Hello,

We build crane and handling gear for steel fabricators and mould shops. Several of them want to move heavy workpieces between bays without rails. We want to offer them a battery-driven, remote-controlled transfer cart with a bare, flat deck. A crane loads it and one person walks beside it. Plan on 40 a year, at a works cost of at most 45,000 euros each.

It carries 30 t, centred within 300 mm along and 100 mm across of the deck's middle. A 10 t piece may stand three times as far off. We proof-load every cart to 37.5 t. Nothing on it may stand higher than 650 mm, gates are 2.5 m wide, and our lorry takes 6.2 m. It needs 60 mm of ground clearance. Empty, it must stay under 10 t, because the customers' 10 t cranes will lift it.

Floors are out by up to 10 mm under any one wheel, and the halls are dry but full of grinding dust. The cart must turn right round between columns 10.5 m apart and travel at 18 m/min or more. It must climb a 2% ramp loaded, and hold there without power even if one brake fails. A charge should give three hours of loaded running. The customers' chargers are 48 V, 60 A.

No single fault may stop it from stopping (EN ISO 13849-1, PL d). If it dies loaded in an aisle, people must be able to steer it and tow it away without unloading.

Our works welds, machines, bends, cuts and paints. The laser bed is 3 x 1.5 m and the lathe takes 300 mm between centres. Foundries, forges, gear cutters, extruders, rubber and plastics moulders, hardening shops and control builders are all within a day's drive.

Regards

## Design

## What 30 t puts on each wheel

I allow 8 t for the cart, so 38 t or 373 kN moves, and four wheel stations carry 93 kN each. On a level floor, with the load 300 mm forward and 100 mm to one side, a front station sees (294 × 2,100/3,600 + 39)/2 + 29.4/1.65 = 123 kN. Every station is laid out for 125 kN.

## Choosing the layout

| Question | Chosen | Loses, and why |
|---|---|---|
| Steering | Two driven wheels in front, two motor-steered twin castors behind | Free castors: at rest each needs an estimated 4.2 kN m to swing. On 100 mm of trail that is 42 kN each, and the drives push 36 kN in all at peak |
| Number of drives | Two | Four driven, steered units: two more gearmotors and two more slewing drives, against the cost limit |
| Deck height | Wheels stand between the frame's webs | Frame on top of the wheels: 450 + 409 + 16 = 875 mm, against 650 |
| Uneven floor | Castors on a sprung rocker | Rigid frame: with one station over a hollow, two opposite corners carry nearly everything, 373/2 = 186 kN each, against 125 |
| Battery | Sealed lead-acid | Lithium is lighter but dearer; 16 blocks × 31 kg = 496 kg fits the mass limit |

## A frame with wheels inside it

Each side has two 19 mm webs, 619 and 1,031 mm off the centreline, with the wheel between them. The inner one is left out where the rocker moves. Both reach from 125 to 534 mm above the floor, on 101.6 x 25.4 flanges and under a 15.9 mm deck that serves as the top flange. The webs arch over the bearing housings. The 450 mm wheel clears the deck by 84 mm.

The laser bed sets the splices. The deck is four strips of 1,375 x 2,200, and the longest web is 2,991 mm.

Four horns behind side pockets take the slings of a spreader, about 20 kN each with the cart empty.

## Keeping all six wheels down

The rear cross beam pivots on two trunnions, 1° each way, which is 11 mm at each castor. Each castor's axle swings a further 2°, or 12 mm between twins 340 mm apart.

A freely pivoting beam gives no help against roll. If 10 t is set down on a rear quarter by mistake, the roll moment is 98 × 0.55 = 54 kN m, which shifts 33 kN between front wheels that carry only about 25 kN each. One would lift. Four disc spring packs, preloaded to 26 kN at 330 mm, therefore hold the deck level up to 2 × 26 × 0.33 = 17 kN m. They give an estimated 26 kN m at the stops, and the shift drops to 17 kN.

The trunnions run in spherical plain bearings, so no bores need lining up across a weldment. The front bearing floats 6 mm each way. With 125 kN at its longest lever, 35.5 mm, the 67.6 mm section at the shoulder sees 146 MPa.

## Drive and steering torque

| Axis | Needs | Has |
|---|---|---|
| Drive wheel, level, 2% rolling resistance | 7.5 kN × 0.225/2 = 840 N m | 25 N m × 100 × 0.94 = 2,350 N m rated |
| Drive wheel, 2% ramp, 0.1 m/s² | 18.7 kN × 0.225/2 = 2,100 N m | 2,350 N m rated |
| Drive wheel, turning on the spot | 3,100 N m (estimate) | 4,000 N m for a short time |
| Castor, steered at rest | 4,200 N m (estimate) | 5,250 N m rated, 7,950 peak |

Each drive wheel has a 4 kW brake motor and a hollow-shaft reducer. At peak torque its 60 mm shaft sees 137 MPa, taken on the 53 mm left under the keyway. A 350 mm torque arm passes 4,000/0.35 = 11.4 kN to the frame through a rubber bush.

The lathe takes 300 mm, so each drive axle is two flanged half shafts bolted to the wheel. They run in 100 mm spherical roller bearings.

The castors hang from bought slewing drives with self-locking 86:1 worms, rated 10.8 kN m.

## Stopping, and moving a dead cart

One spring-applied brake gives 32 × 100 = 3,200 N m at its wheel. Holding 38 t on 2% takes 1,680 N m. Each brake has its own fused supply, together with one of two contactors in series, so either supply alone cuts the power and brakes the cart. Stop buttons, brake-release switches and the radio's stop contacts feed a two-channel safety relay.

For recovery, two knobs at the rear release the brakes by cable. A socket through holes in the rear skirt turns each castor 360/86 = 4.2° a turn. Two 50 mm eyes take a rigid tow bar.

## Power and cables

Two strings of eight 6 V, 200 Ah blocks give 48 V and 19.2 kWh. Level running takes 7.5 kN × 0.35 m/s = 2.6 kW at the wheels. With 0.94 for the gears, an assumed 0.8 for the motors and 0.2 kW for controls, that is 3.7 kW, or 11 kWh in three hours.

The electrical box stands behind a doorway in the rear skirt. The doorway runs out at the bottom, as only 6 mm of skirt would be left under it. Each plug of a size has its own code. Battery leads, motor leads and most signal leads run in separate conduits, and only the steering leads cross the rocker's joint, in a slack bight.

## Materials and processes for 40 a year

| Pieces | Material | Process, and what it asks |
|---|---|---|
| Deck, webs, diaphragms, outriggers, tray catches | S355 | Laser cut; no plate over 3,000 x 1,500 |
| Skirts | S235 | Laser cut |
| Flanges, stringers, bearing seats | S355 | Sawn from flat bar; seats milled |
| Lifting lugs, rocker cheeks, castor crowns | S355, 31.75 mm | Plasma cut; crowns then milled for the slewing drives |
| Wheel cores, bearing housings | Cast steel | Sand cast; 1.1° draft, parted in the middle, then machined and ground |
| Treads | Polyurethane rubber | Cast onto grooved, unpainted rims |
| Shafts, trunnions, swing pins | 42CrMo4 | Turned and ground; the castor axles are 470 mm long, too long for the lathe, so a shop outside must be found for them or they must be redrawn |
| Covers, retainers, sleeves | C45 | Turned |
| Trays, recess pans, electrical box | S235 | Laser cut and bent from one blank; the box's and its lid's corners welded shut |
| Battery and bus links | Copper | Laser cut, tinned; the batteries' links sleeved in shrink tubing |

No piece needs a press tool or a die of its own, which 40 carts a year could not repay within the cost limit. Motors, reducers, slewing drives, bearings, batteries and switchgear are bought.

## Building and servicing

The frame is welded upside down on its deck, from the middle outward. Drive units and castors are built on the bench. The drive units go in from below, and so does the rocker with its castors bolted on. Trunnion pads, pins and swivel seats are machined loose and bolted, so weld distortion does not reach their fits. Once the rocker is pinned and level, each spring pack's gap is measured and shimmed. Battery trays go in last, first onto their catches and then onto their bolts, and then the leads are plugged in.

The electrical box's fuses, controllers and plugs are reached through the rear doorway with the cart on its wheels.

## Check against the brief

| Target | Verdict |
|---|---|
| 30 t, and 10 t further off | At rest on a level floor 123 kN at the worst station, 125 allowed: too close to call while the cart's 8 t is an estimate. With the floor 10 mm out, the spring packs can shift at least 17/1.65 = 10 kN more onto a front wheel, which goes over 125: missed there. With the cart at 10 t and the rocker at its stops, a front station sees (294 × 2,100/3,600 + 49)/2 + (29.4 + 26)/1.65 = 144 kN and a castor 110 + 26/1.28 = 131. Treads, shafts and bearing seats must be worked out afresh for that and for the proof load, and then tested |
| 37.5 t proof load | To be tested; estimate 134 MPa in the frame |
| Height 650 mm | Met: deck 550, lamp hoods 582 |
| Bare, flat deck | Missed: the lamp hoods stand 32 mm proud. Flashing lamps in all four skirts must replace them, as a lamp there shows to one side only |
| Width 2.5 m, length 6.2 m | Met without bumpers and contact edges: 2,200 mm, and 5,515 over the lamps. That leaves 685 mm of length for both bumpers |
| Clearance 60 mm | Met empty: the skirts end 100 mm up, and the outriggers' toes 92. With a front wheel in a 10 mm hollow, the nose keeps 100 − 19 − 13 = 68 at the ramp's foot, where skirts 75 mm up would come down to 43. At the ramp's head the toes keep 92 − 17 − 10 = 65, and so do the tray bolts and catches. That leaves 5 mm for the frame's sag and squeezed treads: loaded, to be tested. Bumpers 340 mm deep reach further out and need 60 + 26 + 13 = 99 mm plus what the load takes |
| Under 10 t | 8 t is an estimate; to be weighed |
| 10 mm floor error | Met: 11 mm at a castor, 12 between twins |
| Turn within 10.5 m | Geometry met without bumpers: the rear corners sweep 9.4 m. With 340 mm of bumper behind it is 2 × √(4.89² + 1.1²) = 10.0 m, to be checked again once the bumper's depth is fixed. Loaded torque to be tested |
| 18 m/min | Met: π × 0.45 × 15 = 21 |
| 2% ramp, holding on one brake | Met by calculation: a steady climb takes 14.9 kN × 0.225/2 = 1,680 N m a wheel, against 2,350 rated; holding takes 1,680, against one brake's 3,200 |
| Three hours, 48 V, 60 A charger | Charging met, with a 63 A socket; running time to be tested |
| Grinding dust | Missed behind the pans: the contacts of the stop buttons, release switches and panel, and the charging socket's studs, stand open there, and steel dust can bridge a stop contact. They need dust-tight covers, with glands for their leads. The rest is to be tested. The batteries and the box's plugs are sealed, and the motors are IP54, the drives' brakes included. Steel dust can short bare posts, or bare links to the steel clamp bars 5.5 mm under them, and start a fire: so the posts have plastic sleeves and caps, and links, lugs and bars wear shrink tubing. The electrical box's corners are welded shut, and a rubber ring on its lid closes the 1.5 mm round the isolator's knob |
| PL d | Two-channel stop circuit; to be validated |
| Recovery loaded | Provided; hand steering takes an estimated 140 N m, to be tested. The mitre gearboxes are rated 150, too close for an estimate: stronger ones must be chosen if the test doesn't come out lower |
| 45,000 euros | Not costed, which must be done before release; lead-acid blocks, two drives and untooled plate work serve it |

I see three weak spots, all still open. A loaded turn on the spot runs the drive motors above their rating, at about 3,100/2,350 × 100 = 132 A against 100, for about a minute: whether they stand that heat has to be worked out with their maker. Batteries and grease nipples are reached only from below, over a pit or on stands, because I kept the deck free of hatches. Do your customers have either? If not, the access must change. Each tray hangs 248 kg of blocks over the fitter, so four catches hold it, bolts out, until a lifting table takes it and they are turned aside. With the tray that is 3.0 kN, or 0.75 kN on each catch: on a lever of 34 mm, about 200 MPa. If the tray rests on only two opposite catches it is 400, over the 355 of S355, so they must be made stronger before anyone works under them. The cart has no obstacle sensor, so the person beside it must watch the path. Nobody sees past a big workpiece: bumpers across both ends and contact edges along the sides must trip the stop circuit. Lamps, panel and rear stop buttons must move out from behind them, and the rear bumper must lift off by hand for the doorway, brake releases and tow eyes. Their depth and the turning speed have to be worked out from the stopping distance on one brake. Down the ramp that brake leaves (3.2/0.225 − 7.5)/38 = 0.18 m/s², and 0.35²/(2 × 0.18) = 0.34 m is all of a 340 mm bumper, so the cart must go down slower. How much slower, and what tells the controller that it is on a ramp, has to be worked out too.

You won't find all of this in the model that follows yet. The bumpers, contact edges, ramp speed, panel, stop buttons, covers behind the pans, wheel stations, tray catches and lamps are still to be changed, and hold up its release.

design.py (build123d, millimetres) builds the pieces and their assembly, and ends with product, the parts list, where each made piece names the folder of its shop programs. Part 1 of 5:

FILE: design.py
"""30 t trackless transfer cart: two geared drive wheels in front, two power-steered twin castors on a rocker behind.

x runs forward, y to the cart's left, z up from the floor.
"""
import math

from build123d import *

# ---------------------------------------------------------------- body
LENGTH, WIDTH, HEIGHT = 5500, 2200, 550
CLEARANCE = 100  # under the skirts, level with the frame's flanges; a front corner dips 32 at a ramp's foot
PAYLOAD_KG = 30000  # centred within 300 along and 100 across; a third of it may stand three times as far off
DECK_T = 15.88
DECK_STRIPS = 4  # butt welded and ground flush, as the laser's table is 3000 x 1500
STRIP = LENGTH / DECK_STRIPS
UNDER = HEIGHT - DECK_T
SKIRT_T, SKIRT_SET = 6.35, 3  # the deck stands a little proud of the skirts
END_X = LENGTH / 2 - SKIRT_SET - SKIRT_T  # inner faces of the skirts
SIDE_Y = WIDTH / 2 - SKIRT_SET - SKIRT_T
SPLICE_X = -250  # side skirts and long webs are butt welded here, to suit the laser's table
SLOTS, SLOT_H, SLOT_PITCH, VENT_Z = 5, 15, 36, 226
SIDE_VENT_L, SIDE_VENT_X = 340, 1815
FRONT_VENT_L, FRONT_VENT_Y = 280, 345
POCKET_X, POCKET_Z, POCKET = 1130, 312, (175, 118)
SEAM_Z, SEAM_GAP = POCKET_Z + POCKET[1] / 2, 1  # along each side, between the band under the deck and the skirt; welded from behind
SEAM_LAND = 60  # the band stands on a land of the skirt at each outrigger
LAMP_Y, LAMP_Z, LAMP = 875, 212, (180, 66)
LAMP_BASE_T, LENS_T, LAMP_STUDS, LAMP_CABLE_HOLE = 8, 10, 140, 24
LENS_PITCH, LENSES = 58, {"Clear lens": -1, "Red lens": 0, "Amber lens": 1}  # from the inside outward
HOOD_X, HOOD_Y, HOOD, HOOD_T = -2560, 960, (200, 110), 6.35
HOOD_SCREWS, HOOD_GAP = (170, 80), 26
PAN_T = 4.76
SIDE_PAN, SIDE_PAN_Z = (340, 110, 46), 265  # inner length and height, depth
REAR_PAN, REAR_PAN_Y, REAR_PAN_Z = (320, 200, 50), 825, 240
PAN_WINDOW, PAN_WINDOW_R = (244, 144), 10
PANEL, PANEL_T, PANEL_SCREWS = (296, 176), 3.04, (272, 152)
BUTTON_HOLE, METER_D, METER_HOLE, METER_SCREWS = 22.5, 51.8, 52.5, 56  # IEC 60947-5-1 22 mm devices; 52 mm instrument bodies
SIDE_STOP_X, CHARGER_X = -50, 70
PANEL_DEVICES = {  # place on the panel, and what holds it from behind
    "Aerial": ((-80, 38), "Neck nut"), "Battery gauge": ((0, 38), "Gauge ring"), "Stop button": ((80, 38), "Contact block"),
    "Pendant socket": ((-90, -38), "Neck nut"), "Mode switch": ((-30, -38), "Changeover block"),
    "Reset button": ((30, -38), "Changeover block"), "Key switch": ((90, -38), "Changeover block"),
}
STOP_PAN, CORNER_STOP_Y, CORNER_STOP_Z = (110, 110, SIDE_PAN[2]), 790, 440  # recessed stop buttons
RELEASE_PITCH = 160  # the two brake releases lie in the same pans
DOORWAY, DOORWAY_Z = (1084, 450), 285  # runs out at the skirt's bottom; the electrical box stands behind it, with a hand's room over its plugs
TOW_WINDOW, TOW_Z, TOW_EYE_D, TOW_EYE_RIM = (120, 130), 430, 50, 30  # an eye in each tail web, behind the rear skirt

# ---------------------------------------------------------------- frame
WEB_T, GUSSET_T = 19.05, 9.53
FLAT_W, FLAT_T = 101.6, 25.4  # bottom flanges
BEAM_Z = 100
WEB_Z = BEAM_Z + FLAT_T
SNIPE = 25  # corners cut away where a weld runs past
AXLE_X, AXLE_Z, TRACK = 1800, 225, 1650
SWIVEL_X, SWIVEL_Y = -1800, 640
HUB_HALF = 125  # from the middle of a drive wheel to its hub faces
HOUSING_AT = 81  # from a half shaft's seating face to the middle of its housing
OUTER_Y, INNER_Y = TRACK / 2 + HUB_HALF + HOUSING_AT, TRACK / 2 - HUB_HALF - HOUSING_AT
PIVOT_OFF = 515  # from the swivel line to the cross beams that carry the rocker
PIVOT_XS = (SWIVEL_X + PIVOT_OFF, SWIVEL_X - PIVOT_OFF)
BAY = (AXLE_X - SWIVEL_X - 2 * PIVOT_OFF) / 3  # two battery bays; their connectors lie in the bay between them
CROSS_XS = (1.5 * BAY, BAY / 2, -BAY / 2)
STRINGER_YS = (-420, -140, 140, 420)
RIB_XS = (AXLE_X + PIVOT_OFF, AXLE_X)  # shallow beams over the motors
DIAPHRAGM_XS = (RIB_XS[0], *CROSS_XS)
OUTRIGGER_XS = [e * x for e in (1, -1) for x in (RIB_XS[0], 1.5 * BAY, BAY, BAY / 2)]
TOE = (25, 8)  # an outrigger's toe under the flange: reach and height
CENTRE_HEIGHT = 135  # of the bearing housings
SEAT_L, SEAT_T, SEAT_STEP = 600, 38.1, 6
SEAT_Z = AXLE_Z + CENTRE_HEIGHT
SEAT_TOP = SEAT_Z - SEAT_STEP + SEAT_T
NOTCH, NOTCH_TOP = 380, SEAT_L / 2 + 0.5  # half lengths of the arch over a housing
WINDOW, WINDOW_Z = (380, 200), 262
CROSS_WINDOW_Z = 340
LUG_WINDOW, LUG_WINDOW_Z = (220, 200), 320
LAMP_WINDOW_X, LAMP_WINDOW_Z, CABLE_HOLE = 2530, 450, 50
LUG_T, LUG_Y, LUG_Z, LUG_R, LUG_TOP = 31.75, 1090, 262, 65, 468
THROAT, THROAT_D, THROAT_MOUTH, THROAT_ANGLE = (1005, 335), 60, 36, 215  # the sling's seat behind the horn, and its way in
SLING_BAR_D = 38.1  # rounds the pocket's top edge from behind; its seam is filled and ground flush
SLING_BAR_AT = (SIDE_Y + SKIRT_T - SLING_BAR_D / 2, POCKET_Z + (POCKET[1] + SLING_BAR_D) / 2)
SLING_BAR_RISE = SLING_BAR_D / 2 + math.sqrt(SKIRT_T * (SLING_BAR_D - SKIRT_T))  # where the skirt meets it
CONDUIT_D, CONDUIT_WALL, CONDUIT_Y = 48.3, 3.2, 85
CONDUIT_Z = UNDER - CONDUIT_D / 2
FRONT_CONDUIT, REAR_CONDUIT = (150, 1830), (-2345, -150)
FRONT_LANES, REAR_LANES = (CONDUIT_Y, -CONDUIT_Y), (0, CONDUIT_Y, -CONDUIT_Y)  # batteries in the middle, motors left, signals right
CONDUITS = [("Front conduit", FRONT_CONDUIT, y) for y in FRONT_LANES] + [("Rear conduit", REAR_CONDUIT, y) for y in REAR_LANES]
LOOP_T, LOOP_B, LOOP_W, LOOP_H, LOOP_FOOT = 3.04, 40, 64, 56, 32  # cable loops: strap, its breadth, inner width, depth, foot
LOOP_Y, LOOP_Z = 330, UNDER - 40  # where the lamps' leads cross the cart
BAY_LOOP_YS = STRINGER_YS[1:]  # loops under the middle bay's stringers: one for the battery leads, two for the side pan's
LINER_T, LINER_B, LINER_H = 2, 50, 30  # rubber in each of them, broader than the strap
LINER_Z = UNDER - FLAT_W - LOOP_H + LOOP_T
LOOP_PITCH, LOOP_RUN = 15, 50  # the leads lie side by side on it, and run on straight
TAIL_BOX_X, TAIL_BOX_Z, TAIL_BOX_SCREWS, GLAND_PITCH = -2450, 230, 150, 32
TAIL_WINDOW_X, TAIL_WINDOW_Z = TAIL_BOX_X + GLAND_PITCH / 2, 462
STEERING_WINDOW_Z = 435
HORN_X, HORN_Z = -2570, 440

# ---------------------------------------------------------------- drive axle
WHEEL_D, WHEEL_W, TREAD_T = 450, 300, 25
KEYING_W, KEYING_DEPTH, KEYING_AT = 10, 3, (30, 75)  # grooves that key a tread to its rim, from each edge
DRAFT = math.tan(math.radians(1.1))
CLAMP_HOLE = 8.5  # holds a piece on the mill's table
WHEEL_CLAMP_R, WHEEL_CLAMPS = 140, 6
PILOT_D, PILOT_L, PILOT_DEPTH, PILOT_PLAY = 120, 8, 9, 0.04
FLANGE_D, FLANGE_T, FLANGE_PCD, FLANGE_BOLTS, FLANGE_TAP = 210, 22, 170, 8, 28
DOWEL_D, DOWEL_SEAT, DOWEL_HOLE, DOWEL_L, DOWEL_DEPTH = 16, 15.97, 16.5, 40, 22  # pressed into the hub; it only clocks the flange, which the pilot centres
LAND_D = 115  # under the lip seals; it is also the bearing's abutment, for which a 22220 asks a face of 112
BEARING_BORE, BEARING_OD, BEARING_W = 100, 180, 46  # ISO 15 spherical roller bearing 22220
JOURNAL_D = 100.02  # m6
OIL_PORT_R, OIL_PORT_ANGLE, OIL_PORT_TAP, OIL_WAY = 40, 60, 10, 4  # oil pumped in here floats the bearing off its journal, for a change of wheel
HOUSING_W, HOUSING_OD = 66, 250
FOOT_L, FOOT_T, FOOT_BOLTS = 500, 50, (-215, -160, 160, 215)
FOOT_FLAT_END, FOOT_RUN_OUT, NIPPLE_FLAT, NIPPLE_ANGLE = 138, 10, 122, -45
COVER_D, COVER_T, COVER_PCD, COVER_SCREWS = 244, 12, 212, 4
COVER_TAP = 19
COVER_SPIGOT, LOCATOR_T = 8, 1.9  # a bearing floats 2 each way between its covers, unless two rings locate it
SEAL_OD, SEAL_W = 140, 12  # DIN 3760 seal 115 x 140 x 12
HOUSING_IN, HOUSING_OUT = HOUSING_AT - HOUSING_W / 2, HOUSING_AT + HOUSING_W / 2
SHOULDER = HOUSING_AT - BEARING_W / 2
JOURNAL_END = SHOULDER + BEARING_W - 1
END_PLATE_D, END_PLATE_T, END_PLATE_PCD = 112, 10, 56
QUILL_D, QUILL_PLAY, DRIVE_END, RETAIN_TAP = 60, 0.02, 290, 36
KEY_L, KEY_W, KEY_H, KEY_SUNK, KEY_AT = 140, 18, 11, 7, 210  # DIN 6885 A 18 x 11
REDUCER_AT, REDUCER_W, REDUCER_R, REDUCER_NOSE = 130, 200, 135, 276
RATIO, MOTOR_RPM = 100, 1500
MOTOR_FLANGE_D, MOTOR_SPIGOT, MOTOR_PCD, MOTOR_SHAFT_D = 250, 180, 215, 28  # IEC 60072 flange FF215
MOTOR_FLANGE_T, MOTOR_D, MOTOR_L = 16, 178, 380
MOTOR_GLAND_R, MOTOR_GLAND_AT, MOTOR_GLAND_PITCH = 150, 100, 34
RELEASE_R, RELEASE_ANGLE, RELEASE_ARM, RELEASE_LEVER = 162, 25, 19, 48  # the brake's hand release; cable's abutment and lever, from the end shield
RETAINER_D, RETAINER_T = 84, 16  # its M20 is drawn to 180 N m
ARM_T, ARM_L, ARM_PCD, ARM_SCREWS = 19.05, 350, 160, 8
ARM_THREAD, ARM_TAP = 16, 28  # the arm grips the reducer's face; its bolts are drawn to 280 N m
TORQUE_PIN_HOLE = 20.5
ARM_AT = REDUCER_AT + REDUCER_W - 8
BUSH_D, BUSH_L, BUSH_PRESS = 80, 70, 0.08
BUSH_RUBBER_D, BUSH_CORE_D, BUSH_CORE_L = 74, 45, 76  # 3.6 MPa on the core at peak torque
TORQUE_BOSS_D, ARM_HUB_R, ARM_EYE_R = 100, 105, 70
LUG_GAP = BUSH_CORE_L + 0.6  # the pin's nut draws the lugs onto the core
HUB_Y = TRACK / 2 - HUB_HALF  # inner hub faces
MOTOR_Y = HUB_Y - REDUCER_AT - REDUCER_W / 2
ARM_Y = HUB_Y - ARM_AT - ARM_T / 2

# ---------------------------------------------------------------- rocker and castors
ROCK, SWING = 1.0, 2.0  # degrees each way: the rocker, and each castor's axle
PIVOT_Z = 245
ROD_D = 95  # castor axles
PIN_PLAY = 0.08
BALL_BORE, BALL_OD, BALL_W, BALL_RACE_W, BALL_D = 70, 105, 49, 40, 92  # ISO 12240-1 spherical plain bearing GE 70, tilts 6 degrees
CLIP_T, CLIP_B, CLIP_GROOVE, CLIP_SLOT = 4, 8.7, 109, 4.15  # DIN 472 105 x 4
PAD_D, PAD_HOLE, PAD_L, PAD_BORE, PAD_SEAT_D = 135, 135.6, 42, 97, 104.98  # the seat is M7
PIN_ROOT_D, PIN_NECK_D, PIN_D = 133, 80, 69.97  # clear in the cheek's cut hole; behind the shoulder; g6 in the bearing
PIN_FLOAT = 6  # each way in the front bearing, for what the weldments are off; a spacer fills it at the rear one
SWING_BUSH, BUSH_FLANGE_T = (60, 70, 50, 90), 5  # bore, outside, length, flange
CHEEK_T, CHEEK_IN, CHEEK_HALF, CHEEK_Z, CHEEK_HUMP = 31.75, 377, 950, 88, 410
CHEEK_X = CHEEK_IN + CHEEK_T / 2
CHEEK_XS = (SWIVEL_X + CHEEK_X, SWIVEL_X - CHEEK_X)
ROCKER_RIB_Y, ROCKER_RIB = 125, (130, 350)
SPRING_Y, SPRING_RIB_W, SPRING_RIB_T, SPRING_RIB_HOLE = 330, 152.4, 38.1, 76
DISCS, DISC_OD, DISC_ID, DISC_T, DISC_FITTED, DISC_WASHER = 12, 100, 51, 6, 7.35, 8  # DIN 2093 A 100, 8.2 high when free; 26 kN as fitted
PACK_H = DISCS * DISC_FITTED + 2 * DISC_WASHER
SHIMS, SHIM_T = 3, 1.52  # over each pack as drawn; none to six, and leaves of 0.3, as the gap is found
SHIM, SHIM_W, SHIM_SCREWS, SHIM_TAP = (-90, 55), 120, (-72, 70), 20  # ends, from the pack's axis; the screws' place and pitch
SPRING_RIB_Z = UNDER - SPRING_RIB_T
SPRING_TOP = SPRING_RIB_Z - SHIMS * SHIM_T
GUIDE_D, GUIDE_COLLAR_D, GUIDE_COLLAR_T = 50.2, 62, 8
SHELF_T = 38.1
ROCKER_WAIST = SPRING_TOP - PACK_H - SHELF_T
STOP_W, STOP_T, STOP_Y = 76.2, 38.1, 880
RING_OD, RING_RACE_D, RING_ID, RING_H, RING_PLAY = 420, 342, 260, 76, 0.2  # 14 inch slewing drive
RING_OUTER_PCD, RING_INNER_PCD, RING_BOLTS, RING_TAP = 390, 295, 16, 28
RING_GAP, RING_BALL, RING_BALL_Z = 0.5, 20, 30
HEAD_BORE, HEAD_SUNK = 26, 17  # counterbore for an M16 cap screw
WORM_RATIO, WORM_X, WORM_Z, WORM_D, WORM_HALF = 86, 240, 32, 50, 204
STEER_RATIO, STEER_RPM, STEER_MOTOR_L, STEER_GLANDS = 35, 3000, 290, (-22, 0, 22)
RING_Z, RING_RECESS = 390, 2.8
HAND_BOX, HAND_HEXAGON, HAND_REACH, HAND_HOLE = 110, 22, 125, 50  # a mitre box on each worm's free end, turned by a socket from behind the cart
HAND_Y, HAND_Z = SWIVEL_Y + WORM_HALF + HAND_BOX / 2, RING_Z + WORM_Z
SWIVEL_SEAT, SWIVEL_SEAT_T, SEAT_CLAMPS = (730, 400), 50.8, (440, 300)
ROCKER_TOP = RING_Z + RING_H - RING_RECESS + SWIVEL_SEAT_T
SEAT_BOLT_X, SEAT_BOLT_PITCH = 325, 100
CROWN_T, CROWN_Z, CROWN_CLAMPS = 31.75, 362, (120, 140)
STEM_T, STEM_X, STEM_FOOT, STEM_SCREW_PITCH = 50.8, 101, 53, 33
SWING_Z, SWING_PIN_HEAD = 270, (74, 10)
BOSS_L, BOSS_FOOT = 139.7, 70  # along the swing pin; under the axle
TWIN = 340
CASTOR_D, CASTOR_W = 350, 220  # flat treads: 0.6 MPa on diameter x width at rated load
CASTOR_Z = CASTOR_D / 2
CASTOR_CLAMP_R, CASTOR_CLAMPS = 113, 6
TAPER_OD, TAPER_T, TAPER_C = 145, 32, 24  # ISO 355 bearing 32019 X
CUP_SEAT_D = 144.96  # N7, as the cups turn with the wheel
CONE_IN, CONE_OUT = 75, 235  # backs of the two cones, from the middle of the axle
CUP_IN, CUP_OUT = CONE_IN + TAPER_T - TWIN / 2, CONE_OUT - TAPER_T - TWIN / 2  # hub shoulders, from the middle of the wheel
CASTOR_HUB = 80  # outer hub face, from the middle of the wheel
AXLE_SEAT_D, AXLE_PRESS_D = ROD_D - 0.02, ROD_D + 0.08  # g6 under the cones, s6 in the boss
SPACER_D = 120  # under the hub seals
CAP_D, CAP_T, CAP_PCD, CAP_SCREWS, CAP_TAP = 190, 10, 168, 4, 14

# ---------------------------------------------------------------- batteries and electrics
BLOCK, POST_X, POST_H = (260, 180, 245), 102, 20
ROW_X, COLUMN_PITCH = 132, 184
BLOCK_TOP = BEAM_Z + BLOCK[2]
LINK_W, LINK_T, STRIP_FUSE_T = 25, 3.04, 2
ROW_LINK = 2 * (ROW_X - POST_X)  # 60, the pitch of a DIN 43560 strip fuse
TRAY_X = BAY
TRAY_T, TRAY_W, TRAY_LIP, TRAY_WALL_HALF, TRAY_TAB_W = 4.76, 530, 48, 560, 500
HANG_Y, HANG_END = 590, 630  # bolts into the inner flanges; ends of the trays
TRAY_BOLT_PITCH = 220
CATCH_Y, CATCH_GAP, CATCH_T, CATCH_W, CATCH = 650, 6, 6.35, 38, (-34, 18)  # hold a tray whose bolts are out; ends, from the screw
POST_COVER_D, POST_CAP_H = 29, 9  # plastic sleeves round the posts, and caps over their bolts
ANGLE_LEG, ANGLE_T, ANGLE_L = 50.8, 4.76, 480
BAR_W, BAR_T, BAR_HOLES = 50.8, 9.525, 594
SPONGE, SPONGE_FITTED = (520, 40, 8), 5  # under each clamp bar; it takes up the blocks' differences in height
CONNECTOR_Y, CONNECTOR_Z, CONNECTOR_SCREWS, CONNECTOR_POLES = -250, 372, (-25, -65), 35  # each tray's plug, on the cross web beside it
CONNECTOR, BATTERY_LEAD_Y = (90, 70, 33), 40
# The box stands upright behind the rear skirt. Its x runs to the cart's right, its y up and its z toward the lid.
BOX, BOX_T, BOX_X, BOX_Z = (1060, 300, 150), 1.9, -2562, 266
PLATE, PLATE_T, PLATE_SCREWS = (1044, 292), 9.53, (640, 270)
MOUNTS, MOUNT_D, MOUNT_H, MOUNT_STUD = (1010, 220), 40, 30, 23
CARRIER_L, CARRIER_W, CARRIER_T = 260, 127, 11.112
LID_PLAY, PILLARS, PILLAR_H = 0.5, (1020, 140), 140
LID = (BOX[0] + 2 * (BOX_T + LID_PLAY), BOX[1] + 2 * (BOX_T + LID_PLAY), 26)
KNOB_D, KNOB_HOLE, KNOB_RING = 58, 61, (80, 2)  # a rubber ring on the lid closes the gap
WIRE_H, STUD_SEAT, STUD_L = 84, 74, 22  # power leads and the studs' collars, above the mounting plate
# The sockets stand in the box's top, power and signal by turns, with 28 between their rings. Each of a size has its own code,
# numbered in this order, and both poles of a circuit share one plug: no plug goes into another socket, or in the wrong way round.
SHELLS = {"Power": (40, 48, 54, 38), "Signal": (25, 23, 29, 24)}  # threads of neck and coupling; ring; hood
PORTS = {
    "left trunk": "Signal", "left drive motor": "Power", "left drive": "Signal", "right drive motor": "Power", "right drive": "Signal",
    "left steering motor": "Power", "left steering": "Signal", "right steering motor": "Power", "right steering": "Signal",
    "front battery": "Power", "side stop": "Signal", "rear battery": "Power", "lamps": "Signal", "charger": "Power", "right trunk": "Signal",
}
PORT_PITCH, PORT_Z, PORT_PLAY, PORT_POLES = 70, BOX_T + PLATE_T + WIRE_H, 0.5, 16
SOCKET_BACK, PLUG_ELBOW, PLUG_TAIL = 14, 44, 55  # under and over the outside of the wall; from the elbow to the cord grip's end
FOOT_H = 7  # of the units on the mounting plate
BUS_X, BUS_Y, BUS_PITCH, BUS_T = 112, -92, 60, 6.35  # the main path is a row of units, joined stud to stud by copper links
BUS_STUDS = {"Isolator": 42, "Main fuse": 30, "Main contactor": 23, "Branch fuses": 63}  # from each unit's centre
BUS_ROW, BUS_XS = ("Isolator", "Main fuse", "Main contactor", "Main contactor", "Branch fuses"), [BUS_X]
for before, after in zip(BUS_ROW, BUS_ROW[1:]):
    BUS_XS.append(BUS_XS[-1] - BUS_STUDS[before] - BUS_PITCH - BUS_STUDS[after])
BUS_AT = {name: [(x, BUS_Y) for unit, x in zip(BUS_ROW, BUS_XS) if unit == name] for name in BUS_STUDS}
STRINGS, JOINED = (22, -22), (0,)  # the two strings run side by side until they have passed their fuses
BUS_WAYS = {"Isolator": (STRINGS, STRINGS), "Main fuse": (STRINGS, JOINED), "Main contactor": (JOINED, JOINED), "Branch fuses": (JOINED, ())}  # in, out
BUS_ENDS = {name: [(way * BUS_STUDS[name], y) for way, ys in zip((1, -1), ways) for y in ys] for name, ways in BUS_WAYS.items()}
UNITS = {  # centres, size, pitch of the fixing screws, M8 studs
    "Isolator": (BUS_AT["Isolator"], (110, 100, 60), (0, 86), BUS_ENDS["Isolator"]),
    "Main fuse": (BUS_AT["Main fuse"], (130, 80, 52), (114, 0), BUS_ENDS["Main fuse"]),
    "Main contactor": (BUS_AT["Main contactor"], (80, 100, 66), (0, 86), BUS_ENDS["Main contactor"]),
    "Branch fuses": (BUS_AT["Branch fuses"], (180, 96, 52), (0, 82), [*BUS_ENDS["Branch fuses"], *[(26 - 32 * k, 15) for k in range(4)]]),
    "Motor controller": ([(-420, 41), (-280, 41)], (120, 160, 58), (106, 130), [(x, y) for y in (-40, 40) for x in (-25, 25)]),  # plus, minus, A, B
    "Steering controller": ([(-140, 61), (-40, 61)], (84, 120, 48), (70, 100), [(x, y) for y in (-35, 35) for x in (-15, 15)]),
    "Minus bar": ([(100, 56)], (170, 80, 40), (156, 0), [(36 * (k - 1.5), y) for y in (-22, 22) for k in range(4)]),
    "Charge fuse": ([(70, -20)], (110, 30, 52), (94, 0), [(-20, 0), (20, 0)]),
    "Control fuses": ([(-60, -20)], (110, 36, 40), (96, 0), [(-25, 0)]),
    "Precharge resistor": ([(-170, -22)], (90, 28, 24), (76, 0), []),
    "Converter": ([(265, -66)], (90, 150, 48), (0, 136), []),
}
RAIL_AT, RAIL_L, RAIL_SCREWS = (350, 66), 280, 256  # IEC 60715 rail 35 x 7.5
RAIL_UNITS = {"Logic controller": (-60, (100, 90, 62)), "Safety relay": (10, (22.5, 100, 66)), "Terminal strip": (72, (84, 56, 44))}
BOARD_AT, BOARD, BOARD_T, BOARD_HOLES, STANDOFF_H = (408, -50), (180, 90), 1.6, (85, 80), 12
SAFE_RAILS = {"safe A": ("left brake", "first contactor"), "safe B": ("right brake", "second contactor")}  # each on its own fuse and relay contact
BOARD_HOLE, BOARD_OUTPUTS = 3.2, (*SAFE_RAILS["safe A"], *SAFE_RAILS["safe B"], "lamps", "beacons", "horn")
BOARD_PLUGS = {name: (x, 36) for name, x in (("safe A", -66), ("inputs", -28), ("safe B", 16), ("relay feed", 38), ("supply", 62))}
BOARD_PLUGS |= {name: (22 * (k - 3), -31) for k, name in enumerate(BOARD_OUTPUTS)}

# ISO metric coarse threads: pitch, clearance hole, hexagon across flats, hexagon head height, cap head, hexagon socket
METRIC = {
    3: (0.5, 3.4, 5.5, 2, 5.5, 2.5), 4: (0.7, 4.5, 7, 2.8, 7, 3), 5: (0.8, 5.5, 8, 3.5, 8.5, 4), 6: (1, 6.6, 10, 4, 10, 5),
    8: (1.25, 9, 13, 5.3, 13, 6), 10: (1.5, 11, 16, 6.4, 16, 8), 12: (1.75, 13.5, 18, 7.5, 18, 10),
    16: (2, 17.5, 24, 10, 24, 14), 20: (2.5, 22, 30, 12.5, 30, 17), 24: (3, 25, 36, 15, 36, 19),
}
SUNK_HEAD = 2.24  # ISO 10642 head, in diameters

SIDES = (1, -1)  # left, then right
UP = (Align.CENTER, Align.CENTER, Align.MIN)
DOWN = (Align.CENTER, Align.CENTER, Align.MAX)
FLIP = Rot(180, 0, 0)


# ================================================================ hole patterns
def ring_of(pcd, count, start=0):
    return [(pcd / 2 * math.cos(a), pcd / 2 * math.sin(a)) for a in (math.radians(start + 360 * k / count) for k in range(count))]


def grid_of(pitch, centre=(0, 0), counts=None):
    """Points at a pitch about a centre: two each way, or one where the pitch is 0."""
    nx, ny = counts or [2 if p else 1 for p in pitch]
    return [(centre[0] + (i - (nx - 1) / 2) * pitch[0], centre[1] + (j - (ny - 1) / 2) * pitch[1]) for i in range(nx) for j in range(ny)]


FLANGE_HOLES = ring_of(FLANGE_PCD, FLANGE_BOLTS, 180 / FLANGE_BOLTS)
DOWEL_AT = (FLANGE_PCD / 2, 0)
COVER_HOLES = ring_of(COVER_PCD, COVER_SCREWS)
HOUSING_CLAMP_HOLES = [(s * x, CENTRE_HEIGHT - FOOT_T / 2) for s in SIDES for x in (100, sum(FOOT_BOLTS[2:]) / 2)]
END_PLATE_HOLES = ring_of(END_PLATE_PCD, 3)
ARM_HOLES = ring_of(ARM_PCD, ARM_SCREWS)
MOTOR_HOLES = ring_of(MOTOR_PCD, 4, 45)
OUTER_RACE_HOLES = ring_of(RING_OUTER_PCD, RING_BOLTS, 180 / RING_BOLTS)
INNER_RACE_HOLES = ring_of(RING_INNER_PCD, RING_BOLTS, 180 / RING_BOLTS)
CAP_HOLES = ring_of(CAP_PCD, CAP_SCREWS, 45)
WHEEL_CLAMP_HOLES = ring_of(2 * WHEEL_CLAMP_R, WHEEL_CLAMPS)
CASTOR_CLAMP_HOLES = ring_of(2 * CASTOR_CLAMP_R, CASTOR_CLAMPS)
HOOD_HOLES = grid_of(HOOD_SCREWS)
DECK_HOOD_AT = [(HOOD_X + LENGTH / 2 - STRIP / 2, s * HOOD_Y) for s in SIDES]
PANEL_HOLES = grid_of(PANEL_SCREWS)
METER_HOLES = grid_of((METER_SCREWS, METER_SCREWS))
TAIL_BOX_HOLES = grid_of((TAIL_BOX_SCREWS, 0), (TAIL_BOX_X, TAIL_BOX_Z))
TRAY_HOLES = grid_of((TRAY_BOLT_PITCH, 2 * HANG_Y), counts=(3, 2))
LIP_HOLES = grid_of((BAR_HOLES, 2 * COLUMN_PITCH))
HANG_XS = [e * TRAY_X + k * TRAY_BOLT_PITCH for e in SIDES for k in (-1, 0, 1)]
CATCH_HOLES = grid_of((TRAY_BOLT_PITCH, 2 * CATCH_Y))
OIL_PORT = ring_of(2 * OIL_PORT_R, 1, OIL_PORT_ANGLE)
PAD_HOLES = [(y, PIVOT_Z + z) for y, z in FLANGE_HOLES]
SEAT_HOLES = grid_of((2 * SEAT_BOLT_X, SEAT_BOLT_PITCH), counts=(2, 4))
STEM_HOLES = grid_of((2 * STEM_X, STEM_SCREW_PITCH), counts=(2, 3))
CONNECTOR_HOLES = [(CONNECTOR_Y + y, CONNECTOR_Z) for y in CONNECTOR_SCREWS]
SHIM_HOLES = grid_of((0, SHIM_SCREWS[1]), (SHIM_SCREWS[0], 0))
HAND_HOLES = [(s * HAND_Y, HAND_Z) for s in SIDES]
MOUNT_HOLES, PILLAR_HOLES, PLATE_HOLES = grid_of(MOUNTS), grid_of(PILLARS), grid_of(PLATE_SCREWS)
UNIT_HOLES = [hole for centres, _, pitch, _ in UNITS.values() for centre in centres for hole in grid_of(pitch, centre)]
RAIL_HOLES = grid_of((RAIL_SCREWS, 0), RAIL_AT)
STANDOFF_HOLES = grid_of(BOARD_HOLES, BOARD_AT, (3, 2))
PORT_XS = {name: PORT_PITCH * (k - (len(PORTS) - 1) / 2) for k, name in enumerate(PORTS)}
PORT_HOLES = [(PORT_XS[name], SHELLS[shell][0] + PORT_PLAY) for name, shell in PORTS.items()]  # place along the top, and diameter
LID_CUTS = [((x, -y), d) for points, d in ((PILLAR_HOLES, METRIC[6][1]), (BUS_AT["Isolator"], KNOB_HOLE)) for x, y in points]  # the lid is drawn open side up


# ================================================================ shared features
def frame_at(origin, z_dir, x_dir=None):
    return Location(Plane(origin=origin, z_dir=z_dir, x_dir=x_dir))


def lengthwise(y, x=0, z=0):
    """Stands a plate that is sketched in (x, z) along the cart."""
    return frame_at((x, y, z), (0, -1, 0), (1, 0, 0))


def crosswise(x, side=1, y=0, z=0):
    """Stands a plate that is sketched in (y, z) across the cart; side -1 turns it round."""
    return frame_at((x, y, z), (side, 0, 0), (0, side, 0))


def holes(points, d):
    """Through holes along z, in the open part."""
    with Locations(*points):
        Hole(d / 2)


def clearance_holes(points, m):
    holes(points, METRIC[m][1])


def tapped(points, m, depth, face=Pos()):
    """Blind threads into the face, drilled three pitches deeper."""
    pitch = METRIC[m][0]
    with Locations(*[face * Pos(*p) for p in points]):
        Cylinder(m / 2, depth, align=DOWN, mode=Mode.SUBTRACT)
        Cylinder(round(m - pitch, 1) / 2, depth + 3 * pitch, align=DOWN, mode=Mode.SUBTRACT)


def sunk_holes(points, m, top):
    with Locations(*[(*p, top) for p in points]):
        CounterSinkHole(METRIC[m][1] / 2, SUNK_HEAD * m / 2, counter_sink_angle=90)


def head_holes(points, face):
    """Counterbored for M16 cap screws."""
    with Locations(*[face * Pos(*p) for p in points]):
        CounterBoreHole(METRIC[16][1] / 2, HEAD_BORE / 2, HEAD_SUNK)


def lead_ins(d, *faces):
    with Locations(*faces):
        Cone(d / 2, d / 2 + 1, 1, align=DOWN, mode=Mode.SUBTRACT)


def cut_circles(points, d):
    """Round holes in the open sketch."""
    with Locations(*points):
        Circle(d / 2, mode=Mode.SUBTRACT)


def cut_window(centre, size, r):
    with Locations(centre):
        RectangleRounded(*size, r, mode=Mode.SUBTRACT)


def outline(corners, plane=Plane.XY):
    """A sketch through corners (u, v); a third number chamfers that corner, or rounds it if it is negative."""
    with BuildSketch(plane) as shape:
        Polygon(*[c[:2] for c in corners], align=None)
        for u, v, size in (c for c in corners if len(c) == 3):
            corner = shape.vertices().sort_by_distance((u, v, 0))[0]
            if size > 0:
                chamfer(corner, size)
            else:
                fillet(corner, -size)
    return shape.sketch


def spin(corners, mode=Mode.ADD):
    """Revolves a half section (r, z) about z, in the open part."""
    revolve(outline(corners, Plane.XZ), Axis.Z, mode=mode)


def grooves(reliefs, reach=4, mode=Mode.SUBTRACT):
    """Reliefs (root radius, from, to) round a shaft."""
    for r, low, high in reliefs:
        spin([(r, low), (r + reach, low), (r + reach, high), (r, high)], mode)


def barrel(d, low, high, mode=Mode.ADD):
    with Locations((0, 0, low)):
        Cylinder(d / 2, high - low, align=UP, mode=mode)


def turned(corners):
    with BuildPart() as piece:
        spin(corners)
    return piece.part


def flat_bar(length, w=FLAT_W, t=FLAT_T):
    """A sawn flat along x, lying on z = 0."""
    with BuildPart() as bar:
        Box(length, w, t, align=UP)
    return bar.part


def pan_arms(size, t):
    """Half widths of a pan's bends (along x, along y): they end in reliefs short of the corners."""
    return size[0] / 2 - 2 * t, size[1] / 2 - 2 * t


PAN_GAP = 0.4  # between the walls at a corner


def pan(size, t):
    """Four walls bent up from one blank, inner radius t; size is inner length, inner width and depth."""
    depth = size[2]
    arms = pan_arms(size, t)
    with BuildPart() as shell:
        for plane, half, other, arm in ((Plane.YZ, size[1] / 2, size[0] / 2, arms[0]), (Plane.XZ, size[0] / 2, size[1] / 2, arms[1])):
            channel = [(half + t, depth), (half + t, 0, -2 * t), (-half - t, 0, -2 * t), (-half - t, depth),
                       (-half, depth), (-half, t, -t), (half, t, -t), (half, depth)]
            extrude(outline(channel, plane), amount=arm, both=True)
            for s in SIDES:  # above the bend each wall runs on into the corners
                wall = [(s * half, 2.5 * t), (s * (half + t), 2.5 * t), (s * (half + t), depth), (s * half, depth)]
                extrude(outline(wall, plane), amount=other - PAN_GAP, both=True)
    return shell.part


# ================================================================ deck and skirts
def make_deck_plate():
    with BuildPart() as plate:
        Box(STRIP, WIDTH, DECK_T, align=UP)
    return plate.part


def make_rear_deck_plate():
    with BuildPart() as plate:
        Box(STRIP, WIDTH, DECK_T, align=UP)
        holes(DECK_HOOD_AT, BUTTON_HOLE)  # necks of the flashing lamps
        holes([hole for at in DECK_HOOD_AT for hole in grid_of(HOOD_SCREWS, at)], 6)
    return plate.part


def strip(start, end, low=CLEARANCE, high=UNDER):
    """A plate's outline from start to end; most reach up to the deck."""
    with Locations((start, low)):
        Rectangle(end - start, high - low, align=Align.MIN)


def cut_vent(at, length):
    with Locations((at, VENT_Z)), GridLocations(0, SLOT_PITCH, 1, SLOTS):
        SlotOverall(length, SLOT_H, mode=Mode.SUBTRACT)


def side_skirt(end):
    """The front (1) or rear (-1) length of a side skirt, with its vent and lifting pocket."""
    with BuildSketch() as skirt:
        strip(*sorted((SPLICE_X, end * END_X)), high=SEAM_Z - SEAM_GAP)
        with Locations(*[(x, SEAM_Z) for x in OUTRIGGER_XS if end * x > 0]):
            Rectangle(SEAM_LAND, 2 * SEAM_GAP, align=(Align.CENTER, Align.MAX))
        cut_vent(end * SIDE_VENT_X, SIDE_VENT_L)
        cut_window((end * POCKET_X, SEAM_Z), (POCKET[0], 2 * POCKET[1]), 4)
    return skirt.sketch


def side_band(end):
    """The strip between a side skirt and the deck; the sling bar fills its notch."""
    with BuildPart() as band:
        with BuildSketch():
            strip(*sorted((SPLICE_X, end * END_X)), low=SEAM_Z)
            with Locations((end * POCKET_X, SEAM_Z)):
                Rectangle(POCKET[0], 2 * SLING_BAR_RISE, mode=Mode.SUBTRACT)
        extrude(amount=SKIRT_T / 2, both=True)
    return band.part


def make_front_band():
    return side_band(1)


def make_rear_band():
    return side_band(-1)


def make_rear_side_skirt():
    with BuildPart() as skirt:
        extrude(side_skirt(-1), amount=SKIRT_T / 2, both=True)
    return skirt.part


def make_right_skirt():
    with BuildPart() as skirt:
        with BuildSketch():
            add(side_skirt(1))
            cut_vent(0, SIDE_VENT_L)
        extrude(amount=SKIRT_T / 2, both=True)
    return skirt.part


def make_left_skirt():
    with BuildPart() as skirt:
        with BuildSketch():
            add(side_skirt(1))
            cut_window((0, SIDE_PAN_Z), SIDE_PAN[:2], 4)
        extrude(amount=SKIRT_T / 2, both=True)
    return skirt.part


def make_front_skirt():
    with BuildPart() as skirt:
        with BuildSketch():
            strip(-SIDE_Y - SKIRT_T, SIDE_Y + SKIRT_T)
            for s in SIDES:
                cut_vent(s * FRONT_VENT_Y, FRONT_VENT_L)
                cut_circles(grid_of((LAMP_STUDS, 0), (s * LAMP_Y, LAMP_Z)), METRIC[6][1])
                cut_circles([(s * LAMP_Y, LAMP_Z)], LAMP_CABLE_HOLE)
        extrude(amount=SKIRT_T / 2, both=True)
    return skirt.part


CORNER_STOPS = {s: (s * CORNER_STOP_Y, CORNER_STOP_Z) for s in SIDES}
RELEASES = {s: (s * RELEASE_PITCH / 2 - REAR_PAN_Y, REAR_PAN_Z) for s in SIDES}


def make_rear_skirt():
    with BuildPart() as skirt:
        with BuildSketch():
            strip(-SIDE_Y - SKIRT_T, SIDE_Y + SKIRT_T)
            cut_window((0, DOORWAY_Z), DOORWAY, 12)
            cut_circles(HAND_HOLES, HAND_HOLE)
            for s in SIDES:
                cut_window((s * INNER_Y, TOW_Z), TOW_WINDOW, 12)
            cut_window((REAR_PAN_Y, REAR_PAN_Z), REAR_PAN[:2], 4)
            for centre in [*CORNER_STOPS.values(), *RELEASES.values()]:
                cut_window(centre, STOP_PAN[:2], 4)
        extrude(amount=SKIRT_T / 2, both=True)
    return skirt.part


SIDE_PAN_CUTS = [(SIDE_STOP_X, BUTTON_HOLE), (CHARGER_X, METER_HOLE)]
SIDE_PAN_TAPS = [(CHARGER_X + u, v) for u, v in METER_HOLES]


def make_side_pan():
    with BuildPart() as recess:
        add(pan(SIDE_PAN, PAN_T))
        for x, d in SIDE_PAN_CUTS:
            holes([(x, 0)], d)
        holes(SIDE_PAN_TAPS, 5)
    return recess.part


def make_stop_pan():
    with BuildPart() as recess:
        add(pan(STOP_PAN, PAN_T))
        holes([(0, 0)], BUTTON_HOLE)
    return recess.part


def make_rear_pan():
    with BuildPart() as recess:
        add(pan(REAR_PAN, PAN_T))
        with BuildSketch():
            RectangleRounded(*PAN_WINDOW, PAN_WINDOW_R)
        extrude(amount=PAN_T, mode=Mode.SUBTRACT)
        holes(PANEL_HOLES, 5)
    return recess.part


def make_control_panel():
    with BuildPart() as panel:
        with BuildSketch():
            RectangleRounded(*PANEL, 6)
            for centre, behind in PANEL_DEVICES.values():
                cut_circles([centre], METER_HOLE if behind == "Gauge ring" else BUTTON_HOLE)
            cut_circles(PANEL_HOLES, METRIC[5][1])
        extrude(amount=PANEL_T)
    return panel.part


def make_beacon_hood():
    with BuildPart() as hood:
        with BuildSketch():
            RectangleRounded(*HOOD, 12)
        extrude(amount=HOOD_T)
        sunk_holes(HOOD_HOLES, 6, HOOD_T)
    return hood.part


# ================================================================ frame
def cut_arch(at):
    """Room for a bearing housing and its seat, with run-outs over the bolts."""
    half = [(NOTCH, WEB_Z), (NOTCH_TOP, SEAT_TOP - SEAT_T), (NOTCH_TOP, SEAT_TOP)]
    add(outline([(at + u, z) for u, z in half] + [(at - u, z) for u, z in reversed(half)]), mode=Mode.SUBTRACT)
    with Locations(*[(at + s * sum(FOOT_BOLTS[2:]) / 2, SEAT_TOP) for s in SIDES]):
        SlotOverall(110, 36, mode=Mode.SUBTRACT)


def cut_lug_window(at):
    """Room for a sling round the horn, and a slot that the lug is welded into."""
    cut_window((at, LUG_WINDOW_Z), LUG_WINDOW, 20)
    with Locations((at, LUG_WINDOW_Z)):
        Rectangle(LUG_T + 1, LUG_TOP + 0.5 - LUG_WINDOW_Z, align=(Align.CENTER, Align.MIN), mode=Mode.SUBTRACT)


def cut_conduit_ways(lanes):
    with Locations(*[(y, UNDER) for y in lanes]):
        SlotOverall(2 * CONDUIT_D + 2, CONDUIT_D + 2, rotation=90, mode=Mode.SUBTRACT)


def sniped(start, end, low):
    """A web that is fitted between two others."""
    add(outline([(start, low, SNIPE), (end, low, SNIPE), (end, UNDER, SNIPE), (start, UNDER, SNIPE)]))


def make_front_web():
    with BuildPart() as web:
        with BuildSketch():
            strip(SPLICE_X, END_X, WEB_Z)
            cut_arch(AXLE_X)
            cut_window((0, WINDOW_Z), WINDOW, 30)
            cut_lug_window(POCKET_X)
            cut_circles([(LAMP_WINDOW_X, LAMP_WINDOW_Z)], CABLE_HOLE)
        extrude(amount=WEB_T / 2, both=True)
    return web.part


def make_outer_rear_web():
    with BuildPart() as web:
        with BuildSketch():
            strip(-END_X, SPLICE_X, WEB_Z)
            cut_window((-SIDE_VENT_X, WINDOW_Z), WINDOW, 30)
            cut_lug_window(-POCKET_X)
        extrude(amount=WEB_T / 2, both=True)
        holes(TAIL_BOX_HOLES, 6)
    return web.part


def make_inner_rear_web():
    with BuildPart() as web:
        with BuildSketch():
            strip(PIVOT_XS[0] + WEB_T / 2, SPLICE_X, WEB_Z)
        extrude(amount=WEB_T / 2, both=True)
    return web.part


def make_tail_web():
    """Its end is a tow eye: 42 MPa if one eye pulls the loaded cart up 3%."""
    with BuildPart() as web:
        with BuildSketch():
            strip(-END_X, PIVOT_XS[1] - WEB_T / 2, WEB_Z)
            cut_circles([(TOW_EYE_RIM + TOW_EYE_D / 2 - END_X, TOW_Z)], TOW_EYE_D)
            cut_circles([(TAIL_WINDOW_X, TAIL_WINDOW_Z)], CABLE_HOLE)
        extrude(amount=WEB_T / 2, both=True)
        clearance_holes([(HORN_X, HORN_Z)], 8)
        holes(TAIL_BOX_HOLES, 6)
    return web.part


def make_cross_web():
    with BuildPart() as web:
        with BuildSketch():
            sniped(-INNER_Y + WEB_T / 2, INNER_Y - WEB_T / 2, WEB_Z)
            cut_conduit_ways(REAR_LANES)
            cut_window((0, CROSS_WINDOW_Z), WINDOW, 30)
        extrude(amount=WEB_T / 2, both=True)
        holes(CONNECTOR_HOLES, 6)
    return web.part


def make_rib_web():
    with BuildPart() as web:
        with BuildSketch():
            sniped(-INNER_Y + WEB_T / 2, INNER_Y - WEB_T / 2, SEAT_TOP)
            cut_conduit_ways(FRONT_LANES)
        extrude(amount=WEB_T / 2, both=True)
    return web.part


def make_pivot_web():
    """Of full depth from side to side, on an unbroken flange: 35 MPa under the rear axle."""
    with BuildPart() as web:
        with BuildSketch():
            sniped(-OUTER_Y + WEB_T / 2, OUTER_Y - WEB_T / 2, WEB_Z)
            cut_conduit_ways(REAR_LANES)
            cut_circles([(0, PIVOT_Z)], PAD_HOLE)
            cut_circles([(0, STEERING_WINDOW_Z)], CABLE_HOLE)
            cut_circles(HAND_HOLES, HAND_HOLE)
        extrude(amount=WEB_T / 2, both=True)
        holes(PAD_HOLES, 16)
    return web.part


def make_diaphragm():
    with BuildPart() as web:
        with BuildSketch():
            sniped(INNER_Y + WEB_T / 2, OUTER_Y - WEB_T / 2, WEB_Z)
            cut_circles([(TRACK / 2, (WEB_Z + UNDER) / 2)], 180)
        extrude(amount=GUSSET_T / 2, both=True)
    return web.part


def make_outrigger():
    """Welded to the skirt on the bench; it then bears on the web, and its toe is welded under the flange."""
    root, edge, under = OUTER_Y + WEB_T / 2, OUTER_Y + FLAT_W / 2 + 1, BEAM_Z - TOE[1]
    toe = [(edge, WEB_Z + 1), (edge, BEAM_Z), (edge - TOE[0], BEAM_Z, 3), (edge - TOE[0], under, 4), (SIDE_Y, under)]
    with BuildPart() as rib:
        extrude(outline([(root, WEB_Z + 1, 15), *toe, (SIDE_Y, UNDER), (root, UNDER, 15)]), amount=GUSSET_T / 2, both=True)
    return rib.part

def make_lifting_lug():
    """Spans the two long webs. Its nose hangs behind the pocket as a horn for a sling's eye; the empty cart is lifted on a spreader."""
    inner, outer = INNER_Y + WEB_T / 2, OUTER_Y - WEB_T / 2
    with BuildPart() as lug:
        with BuildSketch():
            add(outline([(LUG_Y, LUG_Z, -LUG_R), (LUG_Y, LUG_TOP), (outer, LUG_TOP), (outer, UNDER, SNIPE),
                         (inner, UNDER, SNIPE), (inner, 400), (LUG_Y - 3 * LUG_R, 340, -LUG_R), (LUG_Y - 2 * LUG_R, LUG_Z)]))
            cut_circles([THROAT], THROAT_D)
            with Locations(Pos(*THROAT) * Rot(0, 0, THROAT_ANGLE)):
                Rectangle(2 * LUG_R, THROAT_MOUTH, align=(Align.MIN, Align.CENTER), mode=Mode.SUBTRACT)
            with Locations((SLING_BAR_AT[0] + SLING_BAR_D / 2, SLING_BAR_AT[1])):
                SlotCenterToCenter(SLING_BAR_D, SLING_BAR_D, mode=Mode.SUBTRACT)
        extrude(amount=LUG_T / 2, both=True)
    return lug.part


def make_sling_bar():
    with BuildPart() as bar:
        Cylinder(SLING_BAR_D / 2, POCKET[0], rotation=(0, 90, 0))
    return bar.part


def make_torque_lug():
    """Origin on the pin."""
    root = CROSS_XS[0] + WEB_T / 2 - (AXLE_X - ARM_L)
    with BuildPart() as lug:
        extrude(outline([(root, -65), (42, -36, -34), (42, 36, -34), (root, 65)]), amount=WEB_T / 2, both=True)
        holes([(0, 0)], TORQUE_PIN_HOLE)
    return lug.part


# Where each bottom flange starts and ends, along its own run.
OUTER_FLANGE = (-END_X, AXLE_X - NOTCH)
INNER_FLANGE = (PIVOT_XS[0] + FLAT_W / 2, AXLE_X - NOTCH)
NOSE_FLANGE = (AXLE_X + NOTCH, END_X)
TAIL_FLANGE = (-END_X, PIVOT_XS[1] - FLAT_W / 2)
CROSS_FLANGE = (-INNER_Y + FLAT_W / 2, INNER_Y - FLAT_W / 2)
PIVOT_FLANGE = (-OUTER_Y + FLAT_W / 2, OUTER_Y - FLAT_W / 2)
STOP_BLOCK = (STOP_Y, OUTER_Y - WEB_T / 2)
SPRING_RIB = (PIVOT_XS[1] + WEB_T / 2, PIVOT_XS[0] - WEB_T / 2)


def span(run):
    return run[1] - run[0]


def middle(run):
    return (run[0] + run[1]) / 2


HANG_HOLES = [(x - middle(INNER_FLANGE), HANG_Y - INNER_Y) for x in HANG_XS]
CATCH_TAPS = [(e * TRAY_X + x - middle(INNER_FLANGE), CATCH_Y - INNER_Y) for e in SIDES for x, y in CATCH_HOLES if y > 0]


def make_outer_flange():
    return flat_bar(span(OUTER_FLANGE))


def make_inner_flange():
    with BuildPart() as flange:
        Box(span(INNER_FLANGE), FLAT_W, FLAT_T, align=UP)
        holes(HANG_HOLES, 12)  # the trays hang here
        holes(CATCH_TAPS, 10)
    return flange.part


def make_nose_flange():
    return flat_bar(span(NOSE_FLANGE))


def make_tail_flange():
    return flat_bar(span(TAIL_FLANGE))


def make_cross_flange():
    return flat_bar(span(CROSS_FLANGE))


def make_pivot_flange():
    return flat_bar(span(PIVOT_FLANGE))


def make_deck_stringer():
    return flat_bar(BAY - WEB_T)


def make_stop_block():
    return flat_bar(span(STOP_BLOCK), STOP_W, STOP_T)


SHIM_TAPS = [(e * (CHEEK_X + x), y) for e in SIDES for x, y in SHIM_HOLES]


def make_spring_rib():
    """The guides' collars dip into its holes; its upper face, as drawn, takes the shims."""
    with BuildPart() as rib:
        Box(span(SPRING_RIB), SPRING_RIB_W, SPRING_RIB_T, align=UP)
        holes(grid_of((2 * CHEEK_X, 0)), SPRING_RIB_HOLE)
        tapped(SHIM_TAPS, 8, SHIM_TAP, Pos(0, 0, SPRING_RIB_T))
    return rib.part


SEAT_RECESS = FOOT_L + 1


def make_bearing_seat():
    """The shoulders at both ends are the housing's shear blocks."""
    with BuildPart() as seat:
        Box(SEAT_L, FLAT_W, SEAT_T, align=UP)
        Box(SEAT_RECESS, FLAT_W, SEAT_STEP, align=UP, mode=Mode.SUBTRACT)
        holes([(x, 0) for x in FOOT_BOLTS], 24)
    return seat.part


def conduit(length):
    with BuildPart() as tube:
        with BuildSketch(Plane.YZ):
            Circle(CONDUIT_D / 2)
            Circle(CONDUIT_D / 2 - CONDUIT_WALL, mode=Mode.SUBTRACT)
        extrude(amount=length / 2, both=True)
    return tube.part


def make_front_conduit():
    return conduit(span(FRONT_CONDUIT))


def make_rear_conduit():
    return conduit(span(REAR_CONDUIT))


def make_cable_loop():
    """A hat of strap whose feet lie under z = 0."""
    t, w = LOOP_T, LOOP_W / 2
    toe = w + t + LOOP_FOOT
    half = [(w, t - LOOP_H, -t), (w, 0, -2 * t), (toe, 0), (toe, -t), (w + t, -t, -t), (w + t, -LOOP_H, -2 * t)]
    with BuildPart() as loop:
        extrude(outline(half + [(-x, *rest) for x, *rest in reversed(half)], Plane.XZ), amount=LOOP_B / 2, both=True)
    return loop.part


# ================================================================ drive wheels and their bearings
CORE_R = WHEEL_D / 2 - TREAD_T


def drive_core_casting(stock=0):
    """Half section, parted in the middle; stock lies on the rim's edges and the hub's faces."""
    edge = WHEEL_W / 2 + stock
    hub = HUB_HALF + stock
    half = [(CORE_R - edge * DRAFT, edge), (172 + stock / 20, edge), (166, 36, -14), (117, 48, -14), (112 - stock / 15, hub)]
    hollow = [(0, hub), (0, 0), (47, 0, -20), (52 + stock / 25, -hub)]  # the hub is hollow from below
    return [(CORE_R, 0), *half, *hollow, *[(r, -z, *rest) for r, z, *rest in reversed(half)]]


def keying(d, w):
    """A rim's grooves: root radius, from, to."""
    root = d / 2 - TREAD_T - round(w / 2 * DRAFT) - KEYING_DEPTH
    return [(root, s * (w / 2 - z) - KEYING_W / 2, s * (w / 2 - z) + KEYING_W / 2) for s in SIDES for z in KEYING_AT]


def tread(d, w):
    r, core, edge = d / 2, d / 2 - TREAD_T, w / 2
    rim = core - edge * DRAFT
    with BuildPart() as tyre:
        spin([(core, 0), (rim, -edge), (r, -edge, 6), (r, edge, 6), (rim, edge)])
        grooves(keying(d, w), 10, Mode.ADD)
    return tyre.part


def make_drive_core():
    with BuildPart() as core:
        spin(drive_core_casting())
        grooves(keying(WHEEL_D, WHEEL_W), 10)
        for face in (Pos(0, 0, HUB_HALF), FLIP * Pos(0, 0, HUB_HALF)):
            with Locations(face):
                Cone(PILOT_D / 2, PILOT_D / 2 + 1, 1, align=DOWN, mode=Mode.SUBTRACT)  # lead-in
                Cylinder(PILOT_D / 2, PILOT_DEPTH, align=DOWN, mode=Mode.SUBTRACT)
                with Locations(DOWEL_AT):
                    Cylinder(DOWEL_SEAT / 2, DOWEL_DEPTH, align=DOWN, mode=Mode.SUBTRACT)
            tapped(FLANGE_HOLES, 16, FLANGE_TAP, face)
        holes(WHEEL_CLAMP_HOLES, CLAMP_HOLE)
    return core.part


def make_drive_tread():
    return tread(WHEEL_D, WHEEL_W)
